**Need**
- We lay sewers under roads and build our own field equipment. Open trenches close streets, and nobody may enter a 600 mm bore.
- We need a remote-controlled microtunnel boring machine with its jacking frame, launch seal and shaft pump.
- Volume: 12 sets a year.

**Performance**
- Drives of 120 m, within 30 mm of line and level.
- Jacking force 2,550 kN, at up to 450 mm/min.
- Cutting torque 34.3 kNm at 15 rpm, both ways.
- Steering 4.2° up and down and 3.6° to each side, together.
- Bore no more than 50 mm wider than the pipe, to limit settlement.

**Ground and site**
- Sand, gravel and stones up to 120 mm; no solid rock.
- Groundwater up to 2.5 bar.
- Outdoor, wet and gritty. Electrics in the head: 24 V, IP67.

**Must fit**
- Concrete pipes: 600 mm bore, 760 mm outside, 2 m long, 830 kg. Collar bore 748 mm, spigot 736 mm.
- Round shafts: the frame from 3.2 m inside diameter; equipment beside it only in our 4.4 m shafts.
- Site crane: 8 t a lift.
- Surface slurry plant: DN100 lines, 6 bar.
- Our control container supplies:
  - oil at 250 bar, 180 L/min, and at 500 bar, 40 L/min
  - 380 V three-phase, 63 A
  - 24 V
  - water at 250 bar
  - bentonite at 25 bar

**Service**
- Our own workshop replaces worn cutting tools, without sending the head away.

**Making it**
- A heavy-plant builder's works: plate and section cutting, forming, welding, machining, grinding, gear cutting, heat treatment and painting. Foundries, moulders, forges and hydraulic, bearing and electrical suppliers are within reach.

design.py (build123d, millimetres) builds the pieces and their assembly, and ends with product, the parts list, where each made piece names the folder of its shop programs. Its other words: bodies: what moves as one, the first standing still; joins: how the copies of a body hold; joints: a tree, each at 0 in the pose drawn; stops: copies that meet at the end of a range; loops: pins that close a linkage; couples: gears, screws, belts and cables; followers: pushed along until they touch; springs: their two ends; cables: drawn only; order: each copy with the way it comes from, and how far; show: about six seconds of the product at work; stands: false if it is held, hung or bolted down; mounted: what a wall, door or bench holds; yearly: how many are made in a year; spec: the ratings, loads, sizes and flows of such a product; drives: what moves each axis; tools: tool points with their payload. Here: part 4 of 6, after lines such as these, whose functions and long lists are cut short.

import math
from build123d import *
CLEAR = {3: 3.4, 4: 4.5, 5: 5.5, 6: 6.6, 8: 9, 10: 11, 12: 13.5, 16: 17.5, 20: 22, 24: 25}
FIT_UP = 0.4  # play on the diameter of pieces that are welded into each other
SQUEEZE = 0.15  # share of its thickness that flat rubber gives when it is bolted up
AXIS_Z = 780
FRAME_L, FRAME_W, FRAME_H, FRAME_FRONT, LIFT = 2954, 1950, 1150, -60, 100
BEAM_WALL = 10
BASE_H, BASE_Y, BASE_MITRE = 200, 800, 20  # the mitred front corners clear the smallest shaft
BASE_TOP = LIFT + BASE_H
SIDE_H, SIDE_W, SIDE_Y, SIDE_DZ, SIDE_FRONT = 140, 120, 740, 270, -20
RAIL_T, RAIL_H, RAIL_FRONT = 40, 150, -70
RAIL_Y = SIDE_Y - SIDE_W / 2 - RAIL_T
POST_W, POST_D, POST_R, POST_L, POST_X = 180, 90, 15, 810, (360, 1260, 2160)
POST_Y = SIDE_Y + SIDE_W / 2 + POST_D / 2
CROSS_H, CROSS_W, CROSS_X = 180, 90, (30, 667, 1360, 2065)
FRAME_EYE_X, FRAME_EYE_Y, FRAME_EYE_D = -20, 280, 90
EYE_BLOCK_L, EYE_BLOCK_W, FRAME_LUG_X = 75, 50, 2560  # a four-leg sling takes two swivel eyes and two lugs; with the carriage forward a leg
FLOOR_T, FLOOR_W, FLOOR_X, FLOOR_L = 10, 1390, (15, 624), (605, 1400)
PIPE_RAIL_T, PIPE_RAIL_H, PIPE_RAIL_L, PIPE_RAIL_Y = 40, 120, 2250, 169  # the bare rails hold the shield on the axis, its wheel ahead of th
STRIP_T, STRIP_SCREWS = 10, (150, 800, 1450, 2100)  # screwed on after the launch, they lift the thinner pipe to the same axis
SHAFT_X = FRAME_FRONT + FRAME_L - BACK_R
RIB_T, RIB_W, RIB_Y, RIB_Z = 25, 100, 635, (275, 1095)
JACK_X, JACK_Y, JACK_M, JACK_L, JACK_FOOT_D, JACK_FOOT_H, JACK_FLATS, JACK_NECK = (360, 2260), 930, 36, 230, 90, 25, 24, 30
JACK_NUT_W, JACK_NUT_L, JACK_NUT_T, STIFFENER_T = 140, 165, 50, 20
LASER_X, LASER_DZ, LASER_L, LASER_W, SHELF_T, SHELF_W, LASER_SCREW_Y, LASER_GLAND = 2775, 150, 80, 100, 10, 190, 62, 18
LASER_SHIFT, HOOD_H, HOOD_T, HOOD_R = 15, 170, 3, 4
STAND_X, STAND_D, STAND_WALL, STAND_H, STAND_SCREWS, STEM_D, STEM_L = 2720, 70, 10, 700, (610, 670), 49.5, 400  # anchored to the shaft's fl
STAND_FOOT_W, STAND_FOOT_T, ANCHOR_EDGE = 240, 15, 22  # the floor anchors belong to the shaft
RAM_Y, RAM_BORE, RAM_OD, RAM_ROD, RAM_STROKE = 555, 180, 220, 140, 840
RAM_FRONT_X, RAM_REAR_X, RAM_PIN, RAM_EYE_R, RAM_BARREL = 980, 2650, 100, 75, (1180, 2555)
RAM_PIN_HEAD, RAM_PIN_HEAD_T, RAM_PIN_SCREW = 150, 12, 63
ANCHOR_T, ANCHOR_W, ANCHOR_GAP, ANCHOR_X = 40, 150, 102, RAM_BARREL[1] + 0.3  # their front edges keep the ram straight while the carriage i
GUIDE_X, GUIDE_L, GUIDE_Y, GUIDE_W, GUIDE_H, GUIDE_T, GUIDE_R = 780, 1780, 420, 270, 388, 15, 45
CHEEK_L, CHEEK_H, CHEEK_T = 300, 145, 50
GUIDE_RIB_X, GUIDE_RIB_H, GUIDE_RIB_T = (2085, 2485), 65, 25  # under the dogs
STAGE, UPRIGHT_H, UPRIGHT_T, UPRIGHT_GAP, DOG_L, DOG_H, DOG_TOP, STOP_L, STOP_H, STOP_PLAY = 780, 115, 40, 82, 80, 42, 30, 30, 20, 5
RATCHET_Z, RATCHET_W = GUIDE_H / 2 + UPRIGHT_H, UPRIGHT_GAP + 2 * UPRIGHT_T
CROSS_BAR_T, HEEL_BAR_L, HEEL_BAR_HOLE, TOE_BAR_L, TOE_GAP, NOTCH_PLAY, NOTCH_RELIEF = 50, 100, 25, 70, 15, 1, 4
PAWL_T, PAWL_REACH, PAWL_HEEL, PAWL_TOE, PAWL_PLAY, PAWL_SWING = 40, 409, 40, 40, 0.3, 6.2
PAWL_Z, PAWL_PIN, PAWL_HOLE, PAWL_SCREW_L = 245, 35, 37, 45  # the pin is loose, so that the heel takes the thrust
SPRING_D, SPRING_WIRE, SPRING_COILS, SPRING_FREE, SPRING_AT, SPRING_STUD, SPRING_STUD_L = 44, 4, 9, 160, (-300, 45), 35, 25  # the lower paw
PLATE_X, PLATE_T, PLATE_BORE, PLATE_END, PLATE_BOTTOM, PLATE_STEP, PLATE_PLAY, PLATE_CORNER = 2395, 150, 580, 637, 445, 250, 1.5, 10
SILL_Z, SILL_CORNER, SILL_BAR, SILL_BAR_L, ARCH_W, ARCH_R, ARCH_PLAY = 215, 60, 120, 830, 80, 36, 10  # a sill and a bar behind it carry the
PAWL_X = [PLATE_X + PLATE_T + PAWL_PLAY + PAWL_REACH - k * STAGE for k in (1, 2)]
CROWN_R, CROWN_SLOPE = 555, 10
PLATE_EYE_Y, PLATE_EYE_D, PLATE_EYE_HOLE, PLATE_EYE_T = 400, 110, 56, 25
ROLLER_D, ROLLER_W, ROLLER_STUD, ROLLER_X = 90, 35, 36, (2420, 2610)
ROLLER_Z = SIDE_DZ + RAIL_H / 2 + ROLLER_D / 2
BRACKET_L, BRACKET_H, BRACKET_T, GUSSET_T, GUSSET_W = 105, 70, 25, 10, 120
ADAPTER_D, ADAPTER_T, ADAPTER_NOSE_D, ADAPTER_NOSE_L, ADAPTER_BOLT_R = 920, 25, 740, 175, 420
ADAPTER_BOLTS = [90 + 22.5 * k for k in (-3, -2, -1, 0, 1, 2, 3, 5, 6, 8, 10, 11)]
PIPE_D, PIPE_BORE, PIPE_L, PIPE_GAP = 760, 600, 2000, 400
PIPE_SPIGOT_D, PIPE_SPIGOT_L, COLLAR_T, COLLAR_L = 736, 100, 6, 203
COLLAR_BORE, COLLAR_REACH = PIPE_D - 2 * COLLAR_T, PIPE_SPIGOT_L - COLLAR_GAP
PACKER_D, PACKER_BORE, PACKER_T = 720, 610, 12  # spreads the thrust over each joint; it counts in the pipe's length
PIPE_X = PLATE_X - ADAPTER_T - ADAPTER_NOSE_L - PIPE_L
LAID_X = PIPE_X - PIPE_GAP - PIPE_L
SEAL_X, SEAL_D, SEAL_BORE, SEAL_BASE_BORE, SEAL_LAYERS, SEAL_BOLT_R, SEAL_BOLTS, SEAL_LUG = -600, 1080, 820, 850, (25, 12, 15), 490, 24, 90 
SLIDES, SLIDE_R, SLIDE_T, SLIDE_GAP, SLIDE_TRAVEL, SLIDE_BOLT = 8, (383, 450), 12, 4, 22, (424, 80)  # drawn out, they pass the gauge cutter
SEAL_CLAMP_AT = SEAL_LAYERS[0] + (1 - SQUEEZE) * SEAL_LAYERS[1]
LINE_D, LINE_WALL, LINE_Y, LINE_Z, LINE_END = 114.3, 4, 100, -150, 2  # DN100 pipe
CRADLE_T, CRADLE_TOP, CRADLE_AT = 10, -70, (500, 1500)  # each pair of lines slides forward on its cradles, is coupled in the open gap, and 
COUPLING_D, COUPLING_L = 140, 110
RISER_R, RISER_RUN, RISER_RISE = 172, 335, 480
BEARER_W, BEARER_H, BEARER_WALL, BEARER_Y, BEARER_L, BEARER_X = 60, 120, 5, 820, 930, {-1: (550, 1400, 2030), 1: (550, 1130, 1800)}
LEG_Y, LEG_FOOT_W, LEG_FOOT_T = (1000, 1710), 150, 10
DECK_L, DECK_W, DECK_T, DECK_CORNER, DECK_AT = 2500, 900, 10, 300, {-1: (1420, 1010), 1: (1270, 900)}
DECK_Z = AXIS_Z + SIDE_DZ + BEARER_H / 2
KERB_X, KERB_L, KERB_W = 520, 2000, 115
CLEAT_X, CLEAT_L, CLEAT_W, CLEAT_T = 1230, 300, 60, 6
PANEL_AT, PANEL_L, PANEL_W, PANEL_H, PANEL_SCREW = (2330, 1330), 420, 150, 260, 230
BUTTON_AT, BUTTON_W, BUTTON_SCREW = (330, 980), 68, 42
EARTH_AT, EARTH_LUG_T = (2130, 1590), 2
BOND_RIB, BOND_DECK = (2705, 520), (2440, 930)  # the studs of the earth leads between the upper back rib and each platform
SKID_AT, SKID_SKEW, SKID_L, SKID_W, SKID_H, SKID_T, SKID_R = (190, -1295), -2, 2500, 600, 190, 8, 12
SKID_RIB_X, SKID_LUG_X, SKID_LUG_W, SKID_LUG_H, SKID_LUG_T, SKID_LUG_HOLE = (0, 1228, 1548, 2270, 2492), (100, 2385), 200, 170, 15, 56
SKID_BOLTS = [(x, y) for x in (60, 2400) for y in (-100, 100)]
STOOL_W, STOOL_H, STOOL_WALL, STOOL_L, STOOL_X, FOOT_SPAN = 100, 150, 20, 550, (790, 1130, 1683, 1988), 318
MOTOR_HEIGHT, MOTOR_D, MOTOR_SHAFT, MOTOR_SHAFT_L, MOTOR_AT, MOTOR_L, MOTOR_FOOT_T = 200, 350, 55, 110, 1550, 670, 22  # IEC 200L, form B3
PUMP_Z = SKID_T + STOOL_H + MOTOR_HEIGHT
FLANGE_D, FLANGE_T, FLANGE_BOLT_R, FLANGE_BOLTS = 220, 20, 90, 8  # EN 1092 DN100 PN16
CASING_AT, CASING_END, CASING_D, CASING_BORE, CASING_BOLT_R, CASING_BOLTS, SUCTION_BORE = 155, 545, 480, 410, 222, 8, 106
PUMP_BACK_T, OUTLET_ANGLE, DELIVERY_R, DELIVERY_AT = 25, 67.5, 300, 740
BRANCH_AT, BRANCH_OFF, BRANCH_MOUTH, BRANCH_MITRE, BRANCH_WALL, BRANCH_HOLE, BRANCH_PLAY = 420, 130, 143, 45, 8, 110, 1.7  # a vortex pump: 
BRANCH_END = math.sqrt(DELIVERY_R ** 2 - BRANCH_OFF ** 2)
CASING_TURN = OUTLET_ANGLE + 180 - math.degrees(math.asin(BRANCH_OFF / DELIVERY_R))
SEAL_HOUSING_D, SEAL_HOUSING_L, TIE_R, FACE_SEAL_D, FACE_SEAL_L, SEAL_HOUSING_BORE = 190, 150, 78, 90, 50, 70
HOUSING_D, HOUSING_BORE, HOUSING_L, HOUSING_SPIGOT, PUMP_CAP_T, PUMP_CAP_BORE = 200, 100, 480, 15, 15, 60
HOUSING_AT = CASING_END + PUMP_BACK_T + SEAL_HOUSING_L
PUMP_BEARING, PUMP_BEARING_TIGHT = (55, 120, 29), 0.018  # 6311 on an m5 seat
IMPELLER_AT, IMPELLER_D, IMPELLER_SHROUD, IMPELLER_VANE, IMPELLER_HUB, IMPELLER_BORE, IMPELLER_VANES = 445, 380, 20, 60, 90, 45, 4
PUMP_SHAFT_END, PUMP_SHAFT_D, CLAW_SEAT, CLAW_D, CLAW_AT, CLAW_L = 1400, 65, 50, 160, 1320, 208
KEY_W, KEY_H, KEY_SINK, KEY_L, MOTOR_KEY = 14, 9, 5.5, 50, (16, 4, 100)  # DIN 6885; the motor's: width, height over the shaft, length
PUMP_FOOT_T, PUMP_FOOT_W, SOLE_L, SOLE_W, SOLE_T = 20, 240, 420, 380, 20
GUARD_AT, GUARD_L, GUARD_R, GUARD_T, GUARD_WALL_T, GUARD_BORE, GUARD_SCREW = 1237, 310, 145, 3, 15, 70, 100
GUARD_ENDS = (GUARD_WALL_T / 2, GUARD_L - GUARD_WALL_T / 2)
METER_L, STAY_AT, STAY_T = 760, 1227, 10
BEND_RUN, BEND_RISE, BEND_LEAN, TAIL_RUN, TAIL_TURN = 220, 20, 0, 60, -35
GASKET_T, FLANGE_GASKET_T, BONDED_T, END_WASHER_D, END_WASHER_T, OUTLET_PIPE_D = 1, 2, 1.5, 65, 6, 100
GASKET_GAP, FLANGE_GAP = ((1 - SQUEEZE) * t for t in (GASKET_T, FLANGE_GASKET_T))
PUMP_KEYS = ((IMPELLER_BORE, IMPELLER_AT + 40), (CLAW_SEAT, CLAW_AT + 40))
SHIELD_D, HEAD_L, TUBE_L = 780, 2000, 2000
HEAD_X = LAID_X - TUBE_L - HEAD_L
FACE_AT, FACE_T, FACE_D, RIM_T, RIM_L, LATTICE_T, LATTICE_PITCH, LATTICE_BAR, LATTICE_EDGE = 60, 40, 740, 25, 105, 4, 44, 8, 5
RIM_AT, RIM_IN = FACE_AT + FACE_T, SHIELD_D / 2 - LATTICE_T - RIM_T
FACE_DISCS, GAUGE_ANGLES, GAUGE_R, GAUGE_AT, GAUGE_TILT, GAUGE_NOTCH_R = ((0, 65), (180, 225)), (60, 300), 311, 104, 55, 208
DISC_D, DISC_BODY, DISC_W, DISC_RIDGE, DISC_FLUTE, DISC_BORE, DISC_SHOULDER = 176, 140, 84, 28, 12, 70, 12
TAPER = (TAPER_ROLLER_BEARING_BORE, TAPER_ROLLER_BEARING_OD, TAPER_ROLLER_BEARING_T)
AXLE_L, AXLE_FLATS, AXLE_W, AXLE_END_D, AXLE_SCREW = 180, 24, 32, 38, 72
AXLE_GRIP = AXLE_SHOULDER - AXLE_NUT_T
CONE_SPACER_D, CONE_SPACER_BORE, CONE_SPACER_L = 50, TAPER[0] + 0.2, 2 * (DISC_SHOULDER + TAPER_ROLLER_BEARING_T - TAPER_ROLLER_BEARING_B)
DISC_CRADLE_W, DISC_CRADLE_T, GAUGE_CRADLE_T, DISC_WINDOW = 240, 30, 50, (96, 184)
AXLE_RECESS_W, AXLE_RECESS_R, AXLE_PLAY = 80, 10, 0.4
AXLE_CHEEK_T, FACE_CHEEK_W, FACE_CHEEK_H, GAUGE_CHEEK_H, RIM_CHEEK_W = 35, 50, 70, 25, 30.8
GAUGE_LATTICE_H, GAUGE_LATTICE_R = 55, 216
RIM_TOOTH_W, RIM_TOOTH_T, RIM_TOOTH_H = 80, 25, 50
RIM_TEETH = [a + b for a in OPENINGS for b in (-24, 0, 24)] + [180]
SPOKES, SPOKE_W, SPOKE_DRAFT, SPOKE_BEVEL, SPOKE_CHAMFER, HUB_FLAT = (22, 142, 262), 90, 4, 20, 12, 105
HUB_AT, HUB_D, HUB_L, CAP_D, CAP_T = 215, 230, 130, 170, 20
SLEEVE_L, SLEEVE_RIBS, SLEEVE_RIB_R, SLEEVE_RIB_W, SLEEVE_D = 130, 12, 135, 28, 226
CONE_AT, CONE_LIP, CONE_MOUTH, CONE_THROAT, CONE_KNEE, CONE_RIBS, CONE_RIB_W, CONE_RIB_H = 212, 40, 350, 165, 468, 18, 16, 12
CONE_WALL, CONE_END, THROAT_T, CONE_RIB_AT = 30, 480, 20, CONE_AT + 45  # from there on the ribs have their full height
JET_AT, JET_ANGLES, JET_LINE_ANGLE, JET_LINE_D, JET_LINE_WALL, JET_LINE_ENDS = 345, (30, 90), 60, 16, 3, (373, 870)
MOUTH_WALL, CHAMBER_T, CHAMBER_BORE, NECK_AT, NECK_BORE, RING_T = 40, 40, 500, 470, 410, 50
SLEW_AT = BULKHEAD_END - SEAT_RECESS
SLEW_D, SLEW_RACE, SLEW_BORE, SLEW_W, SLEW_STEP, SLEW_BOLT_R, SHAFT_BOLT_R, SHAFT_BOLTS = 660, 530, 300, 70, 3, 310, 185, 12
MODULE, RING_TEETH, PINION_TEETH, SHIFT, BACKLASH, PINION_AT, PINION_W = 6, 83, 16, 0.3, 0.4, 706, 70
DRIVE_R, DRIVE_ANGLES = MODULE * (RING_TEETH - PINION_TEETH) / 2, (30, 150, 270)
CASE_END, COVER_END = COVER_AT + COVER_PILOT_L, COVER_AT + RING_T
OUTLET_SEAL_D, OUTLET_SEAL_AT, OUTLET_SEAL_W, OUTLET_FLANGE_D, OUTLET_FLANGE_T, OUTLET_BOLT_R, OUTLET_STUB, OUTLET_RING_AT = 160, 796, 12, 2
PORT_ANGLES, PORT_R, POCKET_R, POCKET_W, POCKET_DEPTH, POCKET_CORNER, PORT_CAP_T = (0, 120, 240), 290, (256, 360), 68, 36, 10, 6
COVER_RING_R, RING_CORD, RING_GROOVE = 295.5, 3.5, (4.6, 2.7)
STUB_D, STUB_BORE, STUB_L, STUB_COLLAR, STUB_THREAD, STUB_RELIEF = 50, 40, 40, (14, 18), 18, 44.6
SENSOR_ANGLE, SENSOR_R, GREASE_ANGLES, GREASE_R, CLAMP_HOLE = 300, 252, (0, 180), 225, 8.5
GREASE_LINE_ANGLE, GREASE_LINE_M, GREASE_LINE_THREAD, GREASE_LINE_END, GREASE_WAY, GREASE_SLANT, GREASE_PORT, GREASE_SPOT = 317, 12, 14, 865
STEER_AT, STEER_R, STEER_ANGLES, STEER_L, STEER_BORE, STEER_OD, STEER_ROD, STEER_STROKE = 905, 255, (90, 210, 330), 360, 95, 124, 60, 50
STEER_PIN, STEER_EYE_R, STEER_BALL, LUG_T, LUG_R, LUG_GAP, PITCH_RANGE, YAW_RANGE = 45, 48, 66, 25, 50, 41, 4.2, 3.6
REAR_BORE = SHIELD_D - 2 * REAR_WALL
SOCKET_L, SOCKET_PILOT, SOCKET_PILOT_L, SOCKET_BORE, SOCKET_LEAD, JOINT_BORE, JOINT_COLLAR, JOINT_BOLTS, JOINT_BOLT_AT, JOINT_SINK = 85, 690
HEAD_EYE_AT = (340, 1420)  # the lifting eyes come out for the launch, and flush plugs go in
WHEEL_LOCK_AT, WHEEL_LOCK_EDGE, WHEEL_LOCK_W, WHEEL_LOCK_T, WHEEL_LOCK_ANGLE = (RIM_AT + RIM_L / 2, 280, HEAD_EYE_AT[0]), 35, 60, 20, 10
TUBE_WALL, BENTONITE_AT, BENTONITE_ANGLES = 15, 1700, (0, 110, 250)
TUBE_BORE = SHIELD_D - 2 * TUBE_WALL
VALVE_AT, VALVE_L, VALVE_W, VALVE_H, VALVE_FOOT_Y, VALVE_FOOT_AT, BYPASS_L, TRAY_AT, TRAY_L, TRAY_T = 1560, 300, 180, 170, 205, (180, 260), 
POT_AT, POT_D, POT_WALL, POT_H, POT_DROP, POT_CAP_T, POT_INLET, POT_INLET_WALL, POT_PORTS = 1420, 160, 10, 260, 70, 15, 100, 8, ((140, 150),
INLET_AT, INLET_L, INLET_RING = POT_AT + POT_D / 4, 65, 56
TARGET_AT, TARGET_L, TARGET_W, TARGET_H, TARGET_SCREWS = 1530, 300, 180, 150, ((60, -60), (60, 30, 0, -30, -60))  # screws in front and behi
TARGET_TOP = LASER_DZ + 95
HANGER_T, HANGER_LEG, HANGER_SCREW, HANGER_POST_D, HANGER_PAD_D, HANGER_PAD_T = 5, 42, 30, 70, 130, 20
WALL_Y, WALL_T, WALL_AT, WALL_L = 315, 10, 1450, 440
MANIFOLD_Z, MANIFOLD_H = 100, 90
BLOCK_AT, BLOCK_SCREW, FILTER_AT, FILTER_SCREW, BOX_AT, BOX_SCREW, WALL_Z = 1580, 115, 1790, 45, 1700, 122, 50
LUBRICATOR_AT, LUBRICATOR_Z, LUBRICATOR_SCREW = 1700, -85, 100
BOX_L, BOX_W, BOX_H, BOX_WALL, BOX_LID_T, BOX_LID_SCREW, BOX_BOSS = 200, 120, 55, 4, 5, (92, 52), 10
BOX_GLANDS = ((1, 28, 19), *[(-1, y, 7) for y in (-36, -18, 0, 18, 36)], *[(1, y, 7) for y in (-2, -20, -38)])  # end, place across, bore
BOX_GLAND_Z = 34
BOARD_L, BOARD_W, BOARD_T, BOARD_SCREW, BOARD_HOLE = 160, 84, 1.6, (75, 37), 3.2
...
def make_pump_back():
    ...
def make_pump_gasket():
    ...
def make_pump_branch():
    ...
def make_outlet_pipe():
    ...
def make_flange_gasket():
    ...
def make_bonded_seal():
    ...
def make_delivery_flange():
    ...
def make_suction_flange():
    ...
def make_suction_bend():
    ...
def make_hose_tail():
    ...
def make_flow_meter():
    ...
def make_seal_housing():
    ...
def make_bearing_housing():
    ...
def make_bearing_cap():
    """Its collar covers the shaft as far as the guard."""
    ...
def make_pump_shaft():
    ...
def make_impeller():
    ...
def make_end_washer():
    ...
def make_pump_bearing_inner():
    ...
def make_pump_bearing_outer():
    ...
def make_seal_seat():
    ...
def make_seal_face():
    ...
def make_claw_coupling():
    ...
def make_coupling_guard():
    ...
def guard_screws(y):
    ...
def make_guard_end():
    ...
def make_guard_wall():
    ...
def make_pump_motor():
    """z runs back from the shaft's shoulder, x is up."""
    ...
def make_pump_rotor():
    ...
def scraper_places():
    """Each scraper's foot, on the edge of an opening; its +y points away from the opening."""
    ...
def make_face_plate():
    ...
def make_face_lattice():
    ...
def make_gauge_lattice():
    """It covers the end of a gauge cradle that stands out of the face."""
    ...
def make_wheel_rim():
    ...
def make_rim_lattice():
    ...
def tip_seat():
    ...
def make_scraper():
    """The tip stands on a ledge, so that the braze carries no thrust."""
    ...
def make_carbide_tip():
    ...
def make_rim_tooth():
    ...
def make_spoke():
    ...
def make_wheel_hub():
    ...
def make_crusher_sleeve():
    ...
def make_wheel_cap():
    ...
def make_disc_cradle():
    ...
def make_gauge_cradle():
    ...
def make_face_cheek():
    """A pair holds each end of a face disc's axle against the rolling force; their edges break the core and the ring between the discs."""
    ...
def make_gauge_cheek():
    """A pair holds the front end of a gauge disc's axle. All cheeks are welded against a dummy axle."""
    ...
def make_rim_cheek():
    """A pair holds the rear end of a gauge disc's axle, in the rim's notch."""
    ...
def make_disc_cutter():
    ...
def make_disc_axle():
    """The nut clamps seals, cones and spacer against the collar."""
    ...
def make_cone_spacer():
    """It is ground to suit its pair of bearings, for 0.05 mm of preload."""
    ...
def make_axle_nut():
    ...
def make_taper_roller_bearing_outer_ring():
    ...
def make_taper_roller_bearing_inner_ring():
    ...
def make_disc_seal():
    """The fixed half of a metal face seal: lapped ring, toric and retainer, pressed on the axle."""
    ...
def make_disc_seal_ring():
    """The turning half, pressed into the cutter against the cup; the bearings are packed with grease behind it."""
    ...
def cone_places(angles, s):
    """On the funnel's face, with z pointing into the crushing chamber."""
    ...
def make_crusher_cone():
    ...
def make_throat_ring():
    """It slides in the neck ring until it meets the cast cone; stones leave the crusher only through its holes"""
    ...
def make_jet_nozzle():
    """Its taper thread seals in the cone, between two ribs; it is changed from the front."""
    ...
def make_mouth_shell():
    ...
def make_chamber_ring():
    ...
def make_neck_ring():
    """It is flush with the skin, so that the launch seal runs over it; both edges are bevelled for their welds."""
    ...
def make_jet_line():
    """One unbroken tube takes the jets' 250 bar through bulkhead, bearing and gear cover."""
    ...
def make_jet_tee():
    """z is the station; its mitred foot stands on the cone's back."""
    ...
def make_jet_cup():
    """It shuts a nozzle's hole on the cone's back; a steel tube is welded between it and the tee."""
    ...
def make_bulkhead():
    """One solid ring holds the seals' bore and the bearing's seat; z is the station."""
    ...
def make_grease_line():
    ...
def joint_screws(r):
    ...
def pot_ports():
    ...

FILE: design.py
def make_hanger_post():
    """The pad's rim is bevelled to the shell's curve."""
    r, pad, land = HANGER_POST_D / 2, HANGER_PAD_D / 2, HANGER_PAD_D / 2 - 12
    rim, top = (round(chord(REAR_BORE / 2, y), 2) - TARGET_TOP - 3 * HANGER_T for y in (pad, land))
    with BuildPart() as post:
        revolve(half_section((0, 0), (r, 0), (r, rim - HANGER_PAD_T - 4), (r + 4, rim - HANGER_PAD_T), (pad, rim - HANGER_PAD_T), (pad, rim), (land, top), (0, top)), Axis.Z)
    return post.part


def target_screws():
    return [Pos(3 * HANGER_T - HANGER_SCREW, y, z) * turn for z, turn, row in zip((0, TARGET_L), (FLIP, Rot()), TARGET_SCREWS) for y in row]


def make_laser_target():
    """x is up from its top; the 160 x 100 window looks back along the tunnel."""
    with BuildPart() as target:
        with Locations((-TARGET_H / 2, 0, 0)):
            Box(TARGET_H, TARGET_W, TARGET_L, align=LOW)
        fillet(target.edges().filter_by(Axis.Z), 6)
        with Locations((LASER_DZ - TARGET_TOP, 0, TARGET_L)):
            Box(100, 160, 4, align=HIGH, mode=Mode.SUBTRACT)
        tap(target_screws(), 8, 18)
    return target.part


def wall_plate(screws):
    with BuildPart() as plate:
        add(flat_plate(WALL_L, 2 * chord(REAR_BORE / 2 - 0.1, WALL_Y + WALL_T), WALL_T))
        drill([Pos(s - WALL_AT, y, WALL_T) for s, y in screws], 8, WALL_T)
    return plate.part


def make_oil_bracket():
    return wall_plate([(BLOCK_AT + side * BLOCK_SCREW, y) for side in SIDES for y in (-WALL_Z, MANIFOLD_Z)] + [(FILTER_AT + side * FILTER_SCREW, -WALL_Z) for side in SIDES])


def make_box_bracket():
    return wall_plate([(s + side * reach, y) for s, reach, y in ((BOX_AT, BOX_SCREW, WALL_Z), (LUBRICATOR_AT, LUBRICATOR_SCREW, LUBRICATOR_Z)) for side in SIDES])


def ears(reach):
    """The foot of a unit that two M8 screws hold on a wall."""
    with BuildPart() as foot:
        Box(2 * reach + 22, 24, 8, align=LOW)
        drill([Pos(side * reach, 0, 8) for side in SIDES], CLEAR[8], 8)
    return foot.part


def make_steering_valves():
    with BuildPart() as block:
        add(ears(BLOCK_SCREW))
        Box(2 * BLOCK_SCREW - 30, 90, 50, align=LOW)
        with Locations(*[(x, 0, 50) for x in (-62, 0, 62)]):
            Box(46, 70, 45, align=LOW)
        with Locations(*[Location((x, 0, 73), (90, 0, 0)) for x in (-62, 0, 62)]):
            Cylinder(19, 170)  # two solenoids on each 4/3 valve
    return block.part


def make_oil_manifold():
    with BuildPart() as block:
        add(ears(BLOCK_SCREW))
        Box(2 * BLOCK_SCREW - 30, 90, MANIFOLD_H, align=LOW)
        chamfer(block.edges().filter_by(Axis.X).group_by(Axis.Z)[-1], 4)
    return block.part


def make_pressure_filter():
    with BuildPart() as unit:
        add(ears(FILTER_SCREW))
        Box(2 * FILTER_SCREW - 26, 60, 75, align=LOW)
        with Locations(Location((0, 0, 42), (90, 0, 0))):
            Cylinder(28, 190)
    return unit.part


def make_lubricator():
    with BuildPart() as unit:
        add(ears(LUBRICATOR_SCREW))
        Box(2 * LUBRICATOR_SCREW - 30, 80, 70, align=LOW)
        fillet(unit.edges().filter_by(Axis.X).group_by(Axis.Z)[-1], 25)
    return unit.part


def board_posts(z=0):
    x, y = BOARD_SCREW
    return [Pos(k * x, side * y, z) for k in (-1, 0, 1) for side in SIDES]


def make_junction_box():
    with BuildPart() as box:
        with BuildSketch():
            RectangleRounded(BOX_L, BOX_W, 6)
        extrude(amount=BOX_H)
        add(ears(BOX_SCREW))
        with BuildSketch(Plane.XY.offset(BOX_WALL)):
            Rectangle(BOX_L - 2 * BOX_WALL, BOX_W - 2 * BOX_WALL)
            with Locations(*corners(*BOX_LID_SCREW)):
                Rectangle(14, 14, mode=Mode.SUBTRACT)
        extrude(amount=BOX_H, mode=Mode.SUBTRACT)
        with Locations(*board_posts(BOX_WALL)):
            Cylinder(3.5, BOX_BOSS, align=LOW)
        for end, y, bore in BOX_GLANDS:
            with Locations(Location((end * (BOX_L / 2 + 5), y, BOX_GLAND_Z), (0, 90, 0))):
                Cylinder(bore / 2 + 4.5, 16)
                Cylinder(bore / 2, 20, mode=Mode.SUBTRACT)
        drill(board_posts(BOX_WALL + BOX_BOSS), 3, 9)
        drill(corners(*BOX_LID_SCREW, BOX_H), 4, 14)
    return box.part


def make_junction_lid():
    with BuildPart() as lid:
        with BuildSketch():
            RectangleRounded(BOX_L, BOX_W, 6)
        extrude(amount=BOX_LID_T)
        drill(corners(*BOX_LID_SCREW, BOX_LID_T), CLEAR[4], BOX_LID_T)
    return lid.part


def make_head_board():
    with BuildPart() as board:
        Box(BOARD_L, BOARD_W, BOARD_T, align=LOW)
        drill(board_posts(BOARD_T), BOARD_HOLE, BOARD_T)
    return board.part


# ---------------------------------------------------------------- standard parts

def cap_screw(m, length):
    """ISO 4762"""
    head, key = {3: (5.5, 2.5), 4: (7, 3), 6: (10, 5), 8: (13, 6), 10: (16, 8), 12: (18, 10), 16: (24, 14), 20: (30, 17)}[m]
    with BuildPart() as screw:
        revolve(half_section((0, -length), (0.47 * m, -length), (m / 2, 0.03 * m - length), (m / 2, 0), (head / 2, 0), (head / 2, 0.9 * m), (head / 2 - 0.1 * m, m), (0, m)), Axis.Z)
        with BuildSketch(Plane.XY.offset(m)):
            RegularPolygon(key / 2, 6, major_radius=False)
        extrude(amount=-0.55 * m, mode=Mode.SUBTRACT)
    return screw.part


def hex_bolt(m, length):
    """ISO 4017"""
    flats, high = {12: (18, 7.5), 16: (24, 10), 20: (30, 12.5), 24: (36, 15)}[m]
    with BuildPart() as bolt:
        Cylinder(m / 2, length, align=HIGH)
        with BuildSketch():
            RegularPolygon(flats / 2, 6, major_radius=False)
        extrude(amount=high)
    return bolt.part


def sunk_screw(m, length):
    """ISO 10642"""
    with BuildPart() as screw:
        revolve(half_section((0, -length), (0.4 * m, -length), (m / 2, 0.1 * m - length), (m / 2, -0.62 * m), (1.12 * m, 0), (0, 0)), Axis.Z)
        with BuildSketch():
            RegularPolygon({8: 5, 16: 10}[m] / 2, 6, major_radius=False)
        extrude(amount=-0.44 * m, mode=Mode.SUBTRACT)
    return screw.part


def set_screw(m, length):
    """ISO 4026"""
    with BuildPart() as screw:
        revolve(half_section((0, -length), (m / 2 - 0.6, -length), (m / 2, 0.6 - length), (m / 2, 0), (0, 0)), Axis.Z)
        with BuildSketch():
            RegularPolygon(m / 4, 6, major_radius=False)
        extrude(amount=-0.39 * length, mode=Mode.SUBTRACT)
    return screw.part


def hex_nut(m):
    """ISO 4032, and ISO 4035 for the lock nuts"""
    flats, high = {16: (24, 14.8), 36: (55, 18)}[m]
    with BuildPart() as nut:
        with BuildSketch():
            RegularPolygon(flats / 2, 6, major_radius=False)
            Circle(m / 2, mode=Mode.SUBTRACT)
        extrude(amount=high)
    return nut.part


def make_lifting_eye():
    r = FRAME_EYE_D / 2
    with BuildPart() as eye:
        Cylinder(12, 36, align=HIGH)
        Cylinder(25, 8.1, align=LOW)
        with Locations(Location((0, 0, r), (90, 0, 0))):
            Torus(r - 10, 9.9)
        Cylinder(18, 28, align=LOW)
        with BuildSketch(Plane.XY.offset(28)):
            RegularPolygon(7, 6, major_radius=False)
        extrude(amount=-12, mode=Mode.SUBTRACT)
    return eye.part


def make_parallel_key():
    with BuildPart() as key:
        extrude(key_seat(2 * KEY_SINK, 0), amount=KEY_H)
    return key.part


# ---------------------------------------------------------------- places

def sideways(side):
    """Turns z toward the far (1) or the near (-1) side."""
    return Rot(-90 * side, 0, 0)


def frame(origin, x, z):
    return Location(Plane(origin, x_dir=x, z_dir=z))


def on_axis(x):
    """z runs back along the tunnel, x is up."""
    return frame((x, 0, AXIS_Z), (0, 0, 1), (1, 0, 0))


def at(z):
    return Pos(0, 0, z)


def within(bases, places):
    return [base * place for base in bases for place in places]


def placed(piece, places):
    return [place * piece for place in places]


BEAM_LEVELS = [(side, AXIS_Z + way * SIDE_DZ) for side in SIDES for way in (-1, 1)]
POSTS = [Pos(x, side * POST_Y, BASE_TOP) for side in SIDES for x in POST_X]
CROSS_BEAMS = [frame((x, 0, LIFT + BASE_H / 2), (0, -1, 0), (-1, 0, 0)) for x in CROSS_X]
FRAME_EYES = [Pos(FRAME_EYE_X, side * FRAME_EYE_Y, BASE_TOP - BEAM_WALL) for side in SIDES]
WHEEL_LOCK = Pos(SHAFT_X, 0, RIB_Z[0]) * lock_stow()
JACKS = [(x, side) for side in SIDES for x in JACK_X]
PIPE_RAILS = [Pos(FRAME_FRONT, side * PIPE_RAIL_Y, BASE_TOP) for side in SIDES]
STAND = Pos(STAND_X, 0, STAND_FOOT_T)
SHELF = Pos(LASER_X, 0, AXIS_Z + LASER_DZ - LASER_W / 2 - SHELF_T)
RAMS = [Pos(0, side * RAM_Y, 0) * on_axis(RAM_FRONT_X) for side in SIDES]
ROD_PINS = [Pos(RAM_FRONT_X, side * (GUIDE_Y + GUIDE_W), AXIS_Z) * sideways(side) for side in SIDES]
ANCHOR_PINS = [Pos(RAM_REAR_X, side * RAM_Y, AXIS_Z + ANCHOR_GAP / 2 + ANCHOR_T) for side in SIDES]
PIN_SCREWS = around(RAM_PIN_SCREW, (0, 180), RAM_PIN_HEAD_T)
RATCHETS = [Pos(0, side * RAM_Y, AXIS_Z) * turn for side in SIDES for turn in (Rot(), FLIP)]
INWARD = [-side * way for side in SIDES for way in SIDES]  # each ratchet's y toward the pipe
PAWLS = within(RATCHETS, [Pos(x, 0, PAWL_Z) for x in PAWL_X])
PAWL_SIDES = [side for side in INWARD for _ in PAWL_X]
PAWL_PINS = [pawl * sideways(side) for pawl, side in zip(PAWLS, PAWL_SIDES)]
PAWL_SCREWS = [pawl * Pos(0, side * (UPRIGHT_GAP + UPRIGHT_T) / 2, PAWL_PIN / 2 + PAWL_SCREW_L) for pawl, side in zip(PAWLS, PAWL_SIDES)]
PLUNGERS = [pawl * Pos(lock_place()[0], side * RATCHET_W / 2, lock_place()[1]) * sideways(side) for pawl, side in zip(PAWLS, PAWL_SIDES)]
SPRUNG = (0, 1, 4, 5)  # the upper pawls
SPRINGS = [PAWLS[k] * Pos(SPRING_AT[0], 0, GUIDE_H / 2 - PAWL_Z) for k in SPRUNG]
GUIDE_RIBS = [frame((x + GUIDE_RIB_T / 2, side * RAM_Y, AXIS_Z + way * (GUIDE_H / 2 - GUIDE_T)), (0, side, 0), (side * way, 0, 0)) for side in SIDES for way in SIDES for x in GUIDE_RIB_X]
PLATE = frame((PLATE_X, 0, AXIS_Z), (0, 1, 0), (1, 0, 0))
LUG_RUN = (PLATE_EYE_Y - CROWN_R * sin(CROWN_SLOPE)) / cos(CROWN_SLOPE)
LUGS = ([PLATE * Rot(0, 0, -side * CROWN_SLOPE) * Pos(side * LUG_RUN, CROWN_R, (PLATE_T - PLATE_EYE_T) / 2) for side in SIDES]
        + [Pos(FRAME_LUG_X, side * SIDE_Y + PLATE_EYE_T / 2, AXIS_Z + SIDE_DZ + SIDE_H / 2) * sideways(-1) for side in SIDES])
ROLLERS = [Pos(x, side * PLATE_END, AXIS_Z + ROLLER_Z) * sideways(side) for side in SIDES for x in ROLLER_X]
NOSE = on_axis(PIPE_X + PIPE_L)
PIPES = [on_axis(LAID_X), on_axis(PIPE_X)]
TUBE = on_axis(LAID_X - TUBE_L)
LINES = [Pos(LINE_Z, side * LINE_Y, 0) for side in SIDES]
SEAL = on_axis(SEAL_X)
SEAL_BACK = SEAL * at(SEAL_CLAMP_AT + SEAL_LAYERS[2])
BEARERS = [(x, side) for side in SIDES for x in BEARER_X[side]]
LEGS = [Pos(x, side * y, 0) for x, side in BEARERS for y in LEG_Y]
NEAR_DECK = Rot(0, 0, 180) * Pos(-DECK_AT[-1][0], DECK_AT[-1][1], DECK_Z)
PANEL, BUTTON, EARTH = (Pos(*spot, DECK_Z + DECK_T) for spot in (PANEL_AT, BUTTON_AT, EARTH_AT))
BONDS = [(Pos(BOND_RIB[0], side * BOND_RIB[1], RIB_Z[1] + RIB_T) * Rot(0, 0, 90 * side), Pos(BOND_DECK[0], side * BOND_DECK[1], DECK_Z + DECK_T) * Rot(0, 0, -30 * side)) for side in SIDES]
EARTH_LUGS = [EARTH * Rot(0, 0, 180), *BONDS[0], *BONDS[1]]

SKID = Pos(*SKID_AT, DECK_Z + DECK_T) * Rot(0, 0, SKID_SKEW)
PUMP = SKID * frame((0, 0, PUMP_Z), (0, 0, 1), (1, 0, 0))
PUMP_BEARINGS = [PUMP * at(HOUSING_AT + HOUSING_SPIGOT), PUMP * at(HOUSING_AT + HOUSING_L - HOUSING_SPIGOT - PUMP_BEARING[2])]
SEAL_FACE_AT = CASING_END + PUMP_BACK_T - 10
CASING = PUMP * at(CASING_AT - GASKET_GAP) * Rot(0, 0, CASING_TURN)
BRANCH = CASING * Pos(0, -BRANCH_OFF, BRANCH_AT - CASING_AT)
SUCTION = PUMP * at(CASING_AT - GASKET_GAP - FLANGE_GAP) * FLIP
SUCTION_BEND = SUCTION * Rot(0, 0, BEND_LEAN)
HOSE_TAIL = SUCTION_BEND * Pos(RISER_R + BEND_RISE, 0, RISER_R + BEND_RUN) * Rot(0, 90, 0) * Rot(0, 0, TAIL_TURN)
DELIVERY = PUMP * Pos(*polar(DELIVERY_R, OUTLET_ANGLE), DELIVERY_AT)
METER = DELIVERY * at(FLANGE_T + FLANGE_GAP)
RISER_TOPS = [NOSE * line * Pos(RISER_R + RISER_RISE, 0, LINE_END + RISER_RUN + RISER_R) * Rot(0, 90, 0) for line in LINES]
TAIL_END = HOSE_TAIL * Pos(RISER_R + TAIL_RUN, 0, RISER_R + BEND_RISE) * Rot(0, 90, 0)
GUARD_SCREWS = within([PUMP * at(GUARD_AT + z) for z in GUARD_ENDS], guard_screws(GUARD_R))
FLANGE_SCREWS = within([SUCTION, METER], around(FLANGE_BOLT_R, evenly(FLANGE_BOLTS, 22.5), FLANGE_T))
CASING_SCREWS = within([PUMP], around(CASING_BOLT_R, evenly(CASING_BOLTS), CASING_END + PUMP_BACK_T))
TIES = around(TIE_R, evenly(4, 22.5))

HEAD = on_axis(HEAD_X)

DISCS = [HEAD * Rot(0, 0, a) * Pos(r, 0, s) * Rot(0, 90 - tilt, 0) for a, r, s, tilt in [(a, r, DISC_D / 2, 0) for a, r in FACE_DISCS] + [(a, GAUGE_R, GAUGE_AT, GAUGE_TILT) for a in GAUGE_ANGLES]]
AXLE_SEATS = within(DISCS, [frame((-AXLE_FLATS / 2, 0, 0), (0, 0, 1), (1, 0, 0))])  # on each cradle: x along the axle, z toward the ground
FACE_SEATS, GAUGE_SEATS = AXLE_SEATS[:len(FACE_DISCS)], AXLE_SEATS[len(FACE_DISCS):]
CHEEK_AT, CHEEK_OFF = (AXLE_L - AXLE_CHEEK_T) / 2, (AXLE_W + AXLE_PLAY) / 2
DISC_BEARINGS = within(DISCS, [at(DISC_SHOULDER), FLIP * at(DISC_SHOULDER)])
AXLE_SCREWS = within(DISCS, [Location((AXLE_FLATS / 2, 0, way * AXLE_SCREW), (0, 90, 0)) for way in SIDES])
SCRAPERS = within([HEAD], scraper_places())
TIPS = within(SCRAPERS, [tip_seat()])
JET_LINE = HEAD * around(SLEW_BOLT_R, [JET_LINE_ANGLE])[0]
JETS = [HEAD * place * at(-0.6) for place in cone_places(JET_ANGLES, JET_AT)]
JET_CUPS = [HEAD * place * at(-1 - CONE_WALL) * FLIP * Rot(0, 0, -90 * side) for place, side in zip(cone_places(JET_ANGLES, JET_AT), SIDES)]
GREASE_LINE = HEAD * around(SLEW_BOLT_R, [GREASE_LINE_ANGLE])[0]
DRIVES = within([HEAD], around(DRIVE_R, DRIVE_ANGLES, COVER_END))
PINIONS = [drive * Rot(0, 0, -a * RING_TEETH / PINION_TEETH) * at(PINION_AT - COVER_END) for drive, a in zip(DRIVES, DRIVE_ANGLES)]
SPEED_SENSOR = HEAD * around(SENSOR_R, [SENSOR_ANGLE], COVER_END)[0]
STEERING = within([HEAD], around(STEER_R, STEER_ANGLES, STEER_AT))
CLEVIS = [Pos(0, y, 0) * sideways(-1) for y in (LUG_GAP / 2 + LUG_T, -LUG_GAP / 2)]
EYES = within(STEERING, [at(0)]) + within(STEERING, [at(STEER_L)])
CLEVIS_PINS = within(EYES, [Pos(0, LUG_GAP / 2 + LUG_T, 0) * sideways(1)])
KEEL = HEAD * Rot(0, 0, 180)
VALVES = within([HEAD * at(VALVE_AT)], LINES)
TRAY_TOP = LINE_Z - VALVE_H / 2
POT = HEAD * frame((LINE_Z - POT_DROP, -LINE_Y, POT_AT), (0, 0, 1), (1, 0, 0))
INLET = HEAD * Pos(LINE_Z, -LINE_Y, INLET_AT)
COVER_STUBS = within([HEAD], around(PORT_R, PORT_ANGLES, COVER_END - PORT_CAP_T))
POT_STUBS = [POT * at(POT_H + POT_CAP_T - STUB_COLLAR[0]), *within([POT], [place * at(-POT_WALL) for place in pot_ports()])]
PRESSURE_SENSOR = VALVES[0] * Location((VALVE_H / 2, 0, VALVE_L - 120), (0, 90, 0))
TARGET = HEAD * Pos(TARGET_TOP, 0, TARGET_AT)
HANGER = TARGET * frame((3 * HANGER_T, 0, TARGET_L / 2), (0, 1, 0), (-1, 0, 0))
WALLS = [HEAD * frame((0, side * (WALL_Y + WALL_T), WALL_AT), (0, 0, 1), (0, -side, 0)) for side in SIDES]
BLOCK, FILTER = (WALLS[0] * Pos(s - WALL_AT, -WALL_Z, WALL_T) for s in (BLOCK_AT, FILTER_AT))
MANIFOLD = WALLS[0] * Pos(BLOCK_AT - WALL_AT, MANIFOLD_Z, WALL_T)
BOX = WALLS[1] * Pos(BOX_AT - WALL_AT, WALL_Z, WALL_T)
LUBRICATOR = WALLS[1] * Pos(LUBRICATOR_AT - WALL_AT, LUBRICATOR_Z, WALL_T)
WALL_SCREWS = [unit * Pos(side * reach, 0, 8) for unit, reach in ((BLOCK, BLOCK_SCREW), (MANIFOLD, BLOCK_SCREW), (FILTER, FILTER_SCREW), (BOX, BOX_SCREW), (LUBRICATOR, LUBRICATOR_SCREW)) for side in SIDES]
JOINT_SCREWS = within([TUBE], joint_screws(SHIELD_D / 2 - JOINT_SINK))
BENTONITE = flipped(within([TUBE], radial(TUBE_BORE / 2 - 0.4, BENTONITE_ANGLES, BENTONITE_AT)))
HEAD_EYES = [HEAD * radial(SHIELD_D / 2, [0], s)[0] for s in (*HEAD_EYE_AT, *WHEEL_LOCK_AT[:2])]  # the third is in the wheel's rim
RING_SINK = RING_GROOVE[1] / 2

if __name__ == "__main__":
    assembly = Compound(children=[
        *placed(make_outer_base_beam(), [Pos(FRAME_FRONT, side * BASE_Y, LIFT + BASE_H / 2) * sideways(side) for side in SIDES]),  # Outer base beam
        *placed(make_inner_base_beam(), [Pos(FRAME_FRONT, side * BASE_Y, LIFT + BASE_H / 2) * sideways(-side) for side in SIDES]),  # Inner base beam
        *placed(make_outer_side_beam(), [Pos(SIDE_FRONT, side * SIDE_Y, z) * sideways(side) for side, z in BEAM_LEVELS]),  # Outer side beam
        *placed(make_inner_side_beam(), [Pos(SIDE_FRONT, side * SIDE_Y, z) * sideways(-side) for side, z in BEAM_LEVELS]),  # Inner side beam
        *placed(make_guide_rail(), [Pos(RAIL_FRONT, side * RAIL_Y, z) * sideways(side) for side, z in BEAM_LEVELS]),  # Guide rail
        *placed(make_post(), POSTS),  # Post
        *placed(make_post_cap(), within(POSTS, [at(POST_L)])),  # Post cap
        CROSS_BEAMS[0] * make_front_beam(),  # Front beam-1
        *placed(make_cross_beam(), CROSS_BEAMS[1:]),  # Cross beam
        Pos(FLOOR_X[0], 0, BASE_TOP - FLOOR_T) * make_front_floor(),  # Front floor-1
        Pos(FLOOR_X[1], 0, BASE_TOP - FLOOR_T) * make_rear_floor(),  # Rear floor-1
        *placed(make_pipe_rail(), PIPE_RAILS),  # Pipe rail
        *placed(make_rail_strip(), within(PIPE_RAILS, [at(PIPE_RAIL_H)])),  # Rail strip
        *placed(sunk_screw(8, 25), within(PIPE_RAILS, [Pos(x, 0, PIPE_RAIL_H + STRIP_T) for x in STRIP_SCREWS])),  # Strip screw
        Pos(SHAFT_X, 0, LIFT) * make_back_plate(),  # Back plate-1
        *placed(make_back_rib(), [Pos(SHAFT_X, 0, z) for z in RIB_Z]),  # Back rib
        WHEEL_LOCK * make_wheel_lock(),  # Wheel lock-1
        *placed(hex_bolt(24, 60), within([WHEEL_LOCK], lock_holes(WHEEL_LOCK_T))),  # Lock bolt
        *placed(make_ram_anchor(), [Pos(RAM_REAR_X, side * RAM_Y, AXIS_Z + way * (ANCHOR_GAP + ANCHOR_T) / 2) * Rot(90 - 90 * side, 0, 0) for side in SIDES for way in SIDES]),  # Ram anchor
        *placed(make_jack_nut(), [Pos(x, side * (BASE_Y + BEAM_WALL), LIFT + BEAM_WALL) * Rot(0, 0, 90 * side) for x, side in JACKS]),  # Jack nut
        *placed(make_stiffener(), [frame((x + way * (JACK_NUT_W + STIFFENER_T) / 2, side * (BASE_Y + BEAM_WALL), LIFT + BASE_H / 2), (0, side, 0), (side, 0, 0)) * at(-STIFFENER_T / 2) for x, side in JACKS for way in SIDES]),  # Stiffener
        *placed(make_levelling_screw(), [Pos(x, side * JACK_Y, 0) for x, side in JACKS]),  # Levelling screw
        *placed(hex_nut(JACK_M), [Pos(x, side * JACK_Y, LIFT + BEAM_WALL + JACK_NUT_T) for x, side in JACKS]),  # Lock nut
        *placed(make_lifting_eye(), within(FRAME_EYES, [Rot(0, 0, 90)])),  # Lifting eye
        *placed(make_eye_block(), [Pos(CROSS_X[0] - BEAM_WALL, side * FRAME_EYE_Y, BASE_TOP - 2 * BEAM_WALL) for side in SIDES]),  # Eye block
        STAND * at(-STAND_FOOT_T) * make_laser_foot(),  # Laser foot-1
        STAND * make_laser_column(),  # Laser column-1
        *placed(hex_bolt(12, 20), [STAND * radial(STEM_D / 2 + 20, [0], z)[0] for z in STAND_SCREWS]),  # Stand screw
        SHELF * Pos(STAND_X - LASER_X, 0, 0) * make_laser_stem(),  # Laser stem-1
        SHELF * make_laser_shelf(),  # Laser shelf-1
        SHELF * at(SHELF_T + HOOD_H) * FLIP * make_laser_hood(),  # Laser hood-1
        SHELF * at(SHELF_T) * make_laser(),  # Laser-1
        *placed(cap_screw(8, 20), flipped([SHELF * Pos(LASER_L / 2, side * LASER_SCREW_Y, 0) for side in SIDES])),  # Laser screw

        *placed(make_ram_barrel(), RAMS),  # Ram barrel
        *placed(make_ram_rod(), RAMS),  # Ram rod
        *placed(make_rod_pin(), ROD_PINS),  # Rod pin
        *placed(make_anchor_pin(), ANCHOR_PINS),  # Anchor pin
        *placed(cap_screw(10, 25), within(ROD_PINS + ANCHOR_PINS, PIN_SCREWS)),  # Pin screw
        *placed(make_guide_shell(), [Pos(GUIDE_X, side * GUIDE_Y, AXIS_Z) * sideways(side) for side in SIDES]),  # Guide shell
        *placed(make_guide_side(), [Pos(GUIDE_X, side * (GUIDE_Y + GUIDE_W - GUIDE_T), AXIS_Z) * sideways(side) for side in SIDES]),  # Guide side
        *placed(make_pin_cheek(), [Pos(RAM_FRONT_X, side * (GUIDE_Y + y), AXIS_Z) * sideways(side) for side in SIDES for y in (GUIDE_T, GUIDE_W - GUIDE_T - CHEEK_T)]),  # Pin cheek
        *placed(make_guide_rib(), GUIDE_RIBS),  # Guide rib
        *placed(make_upright(), within(RATCHETS, [Pos(GUIDE_X, side * (UPRIGHT_GAP + UPRIGHT_T) / 2, GUIDE_H / 2) * sideways(-1) for side in SIDES])),  # Upright
        *placed(make_heel_bar(), within(PAWLS, [Pos(PAWL_HEEL, 0, RATCHET_Z - CROSS_BAR_T - PAWL_Z)])),  # Heel bar
        *placed(make_toe_bar(), within(PAWLS, [Pos(-PAWL_REACH - TOE_GAP - TOE_BAR_L, 0, RATCHET_Z - CROSS_BAR_T - PAWL_Z)])),  # Toe bar
        *placed(make_pawl(), within(PAWLS, [sideways(-1) * at(z) for z in (0, -PAWL_T)])),  # Pawl
        *placed(make_pawl_pin(), PAWL_PINS),  # Pawl pin
        *placed(set_screw(10, PAWL_SCREW_L), PAWL_SCREWS),  # Pawl screw
        *placed(make_index_plunger(), PLUNGERS),  # Index plunger
        *placed(make_spring_stud(), SPRINGS),  # Spring stud
        *placed(make_pawl_spring(), SPRINGS),  # Pawl spring

        PLATE * make_thrust_plate(),  # Thrust plate-1
        PLATE * Pos(0, -SILL_Z - SILL_BAR / 2, PLATE_T + SILL_BAR / 2) * make_sill_bar(),  # Sill bar-1
        *placed(make_lifting_lug(), LUGS),  # Lifting lug
        *placed(make_roller_bracket(), [Pos(PLATE_X + PLATE_T, side * (PLATE_END - BRACKET_T), AXIS_Z + ROLLER_Z) * sideways(side) for side in SIDES]),  # Roller bracket
        *placed(make_gusset(), [Pos(PLATE_X + PLATE_T, side * PLATE_END, AXIS_Z + ROLLER_Z + (BRACKET_H + GUSSET_T) / 2) * Rot(90 + 90 * side, 0, 0) for side in SIDES]),  # Gusset
        *placed(make_roller_stud(), ROLLERS),  # Roller stud
        *placed(make_roller(), ROLLERS),  # Roller
        PLATE * at(-ADAPTER_T) * make_adapter_flange(),  # Adapter flange-1
        NOSE * make_adapter_nose(),  # Adapter nose-1
        *placed(cap_screw(20, 70), flipped(within([PLATE], around(ADAPTER_BOLT_R, ADAPTER_BOLTS, -ADAPTER_T)))),  # Adapter screw
        *placed(make_riser(), within([NOSE * at(LINE_END)], LINES)),  # Riser

        *placed(make_jacking_pipe(), PIPES),  # Jacking pipe
        *placed(make_pipe_collar(), within(PIPES, [at(PIPE_L + COLLAR_REACH - COLLAR_L)])),  # Pipe collar
        *placed(make_pipe_seal(), PIPES),  # Pipe seal
        *placed(make_packer(), within([*PIPES, TUBE], [at(PIPE_L - PACKER_T)])),  # Packer
        *placed(make_slurry_line(), within([TUBE, *PIPES], within([at(LINE_END)], LINES))),  # Slurry line
        *placed(make_tube_cradle(), [TUBE * at(z) for z in CRADLE_AT]),  # Tube cradle
        *placed(make_pipe_cradle(), within(PIPES, [at(z) for z in CRADLE_AT]) + [NOSE * at(ADAPTER_NOSE_L - 3 * CRADLE_T)]),  # Pipe cradle
        *placed(make_line_coupling(), within([TUBE, *PIPES, NOSE], LINES)),  # Line coupling
        SEAL * make_seal_base(),  # Seal base-1
        SEAL * at(SEAL_LAYERS[0] - SQUEEZE * SEAL_LAYERS[1] / 2) * make_seal_rubber(),  # Seal rubber-1
        SEAL * at(SEAL_CLAMP_AT) * make_seal_clamp(),  # Seal clamp-1
        *placed(hex_bolt(16, 50), within([SEAL_BACK], seal_bolts(0))),  # Seal bolt
        *placed(make_seal_slide(), within([SEAL_BACK], slide_places(0))),  # Seal slide
        *placed(hex_bolt(12, 25), within([SEAL_BACK], slide_bolts(SLIDE_T))),  # Slide bolt

        *placed(make_bearer(), [Pos(x, side * BEARER_Y, DECK_Z - BEARER_H / 2) * sideways(side) for x, side in BEARERS]),  # Bearer
        *placed(make_platform_leg(), within(LEGS, [at(LEG_FOOT_T)])),  # Platform leg
        *placed(make_platform_foot(), LEGS),  # Platform foot
        Pos(*DECK_AT[1], DECK_Z) * make_hose_deck(),  # Hose deck-1
        NEAR_DECK * make_pump_deck(),  # Pump deck-1
        NEAR_DECK * make_motor_deck(),  # Motor deck-1
        Pos(KERB_X, KERB_W / 2 - DECK_AT[-1][1], DECK_Z) * make_kerb_plate(),  # Kerb plate-1
        Pos(CLEAT_X, KERB_W - CLEAT_W / 2 - DECK_AT[-1][1], DECK_Z + DECK_T) * make_kerb_cleat(),  # Kerb cleat-1
        *placed(make_stanchion(), within(POSTS[2::3], [at(POST_L + BEAM_WALL)])),  # Stanchion
        PANEL * make_connector_panel(),  # Connector panel-1
        BUTTON * make_stop_button(),  # Stop button-1
        *placed(cap_screw(6, 16), [PANEL * Pos(0, side * PANEL_SCREW, 6) for side in SIDES] + [BUTTON * Pos(side * BUTTON_SCREW, 0, 6) for side in SIDES]),  # Deck screw
        *placed(make_earth_lug(), EARTH_LUGS),  # Earth lug
        *placed(cap_screw(8, 12), within(EARTH_LUGS, [at(EARTH_LUG_T)])),  # Earth screw

        SKID * make_skid(),  # Skid-1
        *placed(hex_bolt(16, 35), [SKID * Pos(*spot, SKID_T) for spot in SKID_BOLTS]),  # Skid bolt
        *placed(hex_nut(16), [SKID * Pos(*spot, -DECK_T) * FLIP for spot in SKID_BOLTS]),  # Skid nut
        *placed(make_skid_rib(), [SKID * frame((x, 0, SKID_T), (0, 1, 0), (1, 0, 0)) for x in SKID_RIB_X]),  # Skid rib
        *placed(make_skid_lug(), [SKID * Pos(x, side * (SKID_W - SKID_LUG_H + 2 * SKID_LUG_T) / 2, SKID_H) * Rot(0, 0, 90 - 90 * side) for side in SIDES for x in SKID_LUG_X]),  # Skid lug
        *placed(make_stool(), [SKID * Pos(x, 0, SKID_T + STOOL_H / 2) * sideways(-1) for x in STOOL_X]),  # Stool
        SKID * Pos(sum(STOOL_X[:2]) / 2, 0, SKID_T + STOOL_H) * make_pump_sole(),  # Pump sole-1
        *placed(make_pump_foot(), [PUMP * at(x - PUMP_FOOT_T / 2) for x in STOOL_X[:2]]),  # Pump foot
        *placed(hex_bolt(16, 40), [SKID * Pos(x, side * FOOT_SPAN / 2, SKID_T + STOOL_H + (SOLE_T if x < MOTOR_AT else MOTOR_FOOT_T)) for side in SIDES for x in STOOL_X]),  # Foot bolt
        PUMP * at(HOUSING_AT) * make_bearing_housing(),  # Bearing housing-1
        PUMP * at(HOUSING_AT + HOUSING_L) * make_bearing_cap(),  # Bearing cap-1
        *placed(cap_screw(12, 40), within([PUMP * at(HOUSING_AT + HOUSING_L + PUMP_CAP_T)], TIES)),  # Cap screw
        PUMP * make_pump_shaft(),  # Pump shaft-1
        *placed(make_pump_bearing_inner(), PUMP_BEARINGS),  # Pump bearing inner
        *placed(make_pump_bearing_outer(), PUMP_BEARINGS),  # Pump bearing outer
        PUMP * at(HOUSING_AT - SEAL_HOUSING_L) * make_seal_housing(),  # Seal housing-1
        PUMP * at(SEAL_FACE_AT + FACE_SEAL_L / 2) * make_seal_seat(),  # Seal seat-1
        PUMP * at(SEAL_FACE_AT) * make_seal_face(),  # Seal face-1
        PUMP * at(CASING_END) * make_pump_back(),  # Pump back-1
        *placed(make_bonded_seal(), within([PUMP * at(CASING_END - BONDED_T)], TIES)),  # Bonded seal
        *placed(cap_screw(12, 200), flipped(within([PUMP * at(CASING_END - BONDED_T)], TIES))),  # Tie screw
        PUMP * at(IMPELLER_AT + IMPELLER_VANE + IMPELLER_SHROUD) * FLIP * make_impeller(),  # Impeller-1
        *placed(make_end_washer(), flipped([PUMP * at(IMPELLER_AT), *PINIONS])),  # End washer
        *placed(cap_screw(12, 30), within(flipped([PUMP * at(IMPELLER_AT), *PINIONS]), [at(END_WASHER_T)])),  # End screw
        *placed(make_parallel_key(), [PUMP * Pos(d / 2 - KEY_SINK, 0, z) for d, z in PUMP_KEYS]),  # Key
        PUMP * at(CASING_END - (GASKET_T + GASKET_GAP) / 2) * make_pump_gasket(),  # Pump gasket-1
        CASING * make_pump_casing(),  # Pump casing-1
        *placed(hex_bolt(12, 45), CASING_SCREWS),  # Casing bolt

        BRANCH * Rot(0, -90, 0) * at(BRANCH_MOUTH) * make_pump_branch(),  # Pump branch-1
        BRANCH * Pos(-BRANCH_END, 0, 0) * make_outlet_pipe(),  # Outlet pipe-1
        DELIVERY * make_delivery_flange(),  # Delivery flange-1
        METER * make_flow_meter(),  # Flow meter-1
        *placed(make_flange_gasket(), within([SUCTION, METER], [at(-(FLANGE_GASKET_T + FLANGE_GAP) / 2)])),  # Flange gasket
        DELIVERY * at(STAY_AT - DELIVERY_AT) * make_pipe_stay(),  # Pipe stay-1
        SUCTION * make_suction_flange(),  # Suction flange-1
        SUCTION_BEND * make_suction_bend(),  # Suction bend-1
        HOSE_TAIL * make_hose_tail(),  # Hose tail-1
        *placed(hex_bolt(16, 40), FLANGE_SCREWS),  # Flange bolt
        *placed(make_hose_coupling(), [*RISER_TOPS, METER * at(METER_L), TAIL_END, HEAD * at(OUTLET_STUB), VALVES[0] * at(-COUPLING_L / 2 - 2)]),  # Hose coupling
        PUMP * at(CLAW_AT) * make_claw_coupling(),  # Claw coupling-1
        PUMP * at(GUARD_AT) * make_coupling_guard(),  # Coupling guard-1
        *placed(make_guard_end(), [PUMP * at(GUARD_AT + z) for z in (GUARD_T / 2, GUARD_L - GUARD_T / 2)]),  # Guard end
        *placed(make_guard_wall(), [PUMP * at(GUARD_AT + z) for z in GUARD_ENDS]),  # Guard wall
        *placed(cap_screw(6, 16), GUARD_SCREWS),  # Guard screw
        PUMP * at(MOTOR_AT) * make_pump_motor(),  # Pump motor-1
        PUMP * at(MOTOR_AT) * make_pump_rotor(),  # Pump rotor-1

        HEAD * at(FACE_AT) * make_face_plate(),  # Face plate-1
        HEAD * at(FACE_AT - LATTICE_T) * make_face_lattice(),  # Face lattice-1
        HEAD * at(RIM_AT) * make_wheel_rim(),  # Wheel rim-1
        HEAD * at(RIM_AT) * make_rim_lattice(),  # Rim lattice-1
        *placed(make_scraper(), SCRAPERS),  # Scraper
        *placed(make_carbide_tip(), TIPS),  # Carbide tip
        *placed(make_rim_tooth(), [HEAD * place * Rot(0, 0, 90) * Rot(0, 180, 0) for place in around((FACE_D + FIT_UP + RIM_TOOTH_T) / 2, RIM_TEETH, RIM_AT)]),  # Rim tooth
        *placed(make_spoke(), [HEAD * Rot(0, 0, a) * sideways(-1) for a in SPOKES]),  # Spoke
        HEAD * at(HUB_AT) * make_wheel_hub(),  # Wheel hub-1
        HEAD * at(HUB_AT - CAP_T) * make_wheel_cap(),  # Wheel cap-1
        HEAD * at(HUB_AT + HUB_L + SLEEVE_L) * FLIP * make_crusher_sleeve(),  # Crusher sleeve-1
        HEAD * at(HUB_AT - CAP_T) * FLIP * hex_bolt(20, 50),  # Wheel bolt-1
        *placed(make_disc_cradle(), within(FACE_SEATS, [at(-DISC_CRADLE_T)])),  # Disc cradle
        *placed(make_face_cheek(), within(FACE_SEATS, [Pos(way * CHEEK_AT, side * (CHEEK_OFF + FACE_CHEEK_W / 2)) * Rot(0, 0, -90 * way) for way in SIDES for side in SIDES])),  # Face cheek
        *placed(make_gauge_cradle(), within(GAUGE_SEATS, [at(-GAUGE_CRADLE_T)])),  # Gauge cradle
        *placed(make_gauge_cheek(), within(GAUGE_SEATS, [Pos(-CHEEK_AT, side * CHEEK_OFF) * Rot(0, 0, 90 * side) for side in SIDES])),  # Gauge cheek
        *placed(make_rim_cheek(), within(GAUGE_SEATS, [Pos(CHEEK_AT, side * CHEEK_OFF) * Rot(0, 0, 90 * side) for side in SIDES])),  # Rim cheek
        *placed(make_gauge_lattice(), within(GAUGE_SEATS, [frame((-AXLE_L / 2, 0, GAUGE_CHEEK_H - GAUGE_LATTICE_H / 2), (0, 0, 1), (-1, 0, 0))])),  # Gauge lattice
        *placed(make_disc_cutter(), DISCS),  # Disc cutter
        *placed(make_disc_axle(), DISCS),  # Disc axle
        *placed(make_taper_roller_bearing_outer_ring(), DISC_BEARINGS),  # Taper cup
        *placed(make_taper_roller_bearing_inner_ring(), DISC_BEARINGS),  # Taper cone
        *placed(make_disc_seal(), within(DISC_BEARINGS, [at(TAPER[2])])),  # Disc seal
        *placed(make_disc_seal_ring(), within(DISC_BEARINGS, [at(TAPER[2])])),  # Disc seal ring
        *placed(make_cone_spacer(), within(DISCS, [at(-CONE_SPACER_L / 2)])),  # Cone spacer
        *placed(make_axle_nut(), within(DISCS, [FLIP * at(AXLE_GRIP)])),  # Axle nut
        *placed(cap_screw(12, 50), AXLE_SCREWS),  # Axle screw

        HEAD * make_crusher_cone(),  # Crusher cone-1
        *placed(make_jet_nozzle(), JETS),  # Jet nozzle
        JET_LINE * at(JET_LINE_ENDS[0]) * make_jet_line(),  # Jet line-1
        JET_LINE * make_jet_tee(),  # Jet tee-1
        *placed(make_jet_cup(), JET_CUPS),  # Jet cup
        HEAD * at(CONE_END) * make_throat_ring(),  # Throat ring-1
        HEAD * at(CONE_AT + CONE_LIP) * make_mouth_shell(),  # Mouth shell-1
        HEAD * at(NECK_AT - CHAMBER_T) * make_chamber_ring(),  # Chamber ring-1
        HEAD * at(NECK_AT) * make_neck_ring(),  # Neck ring-1
        HEAD * make_bulkhead(),  # Bulkhead-1
        GREASE_LINE * at(SLEW_AT - GREASE_LINE_THREAD) * make_grease_line(),  # Grease line-1
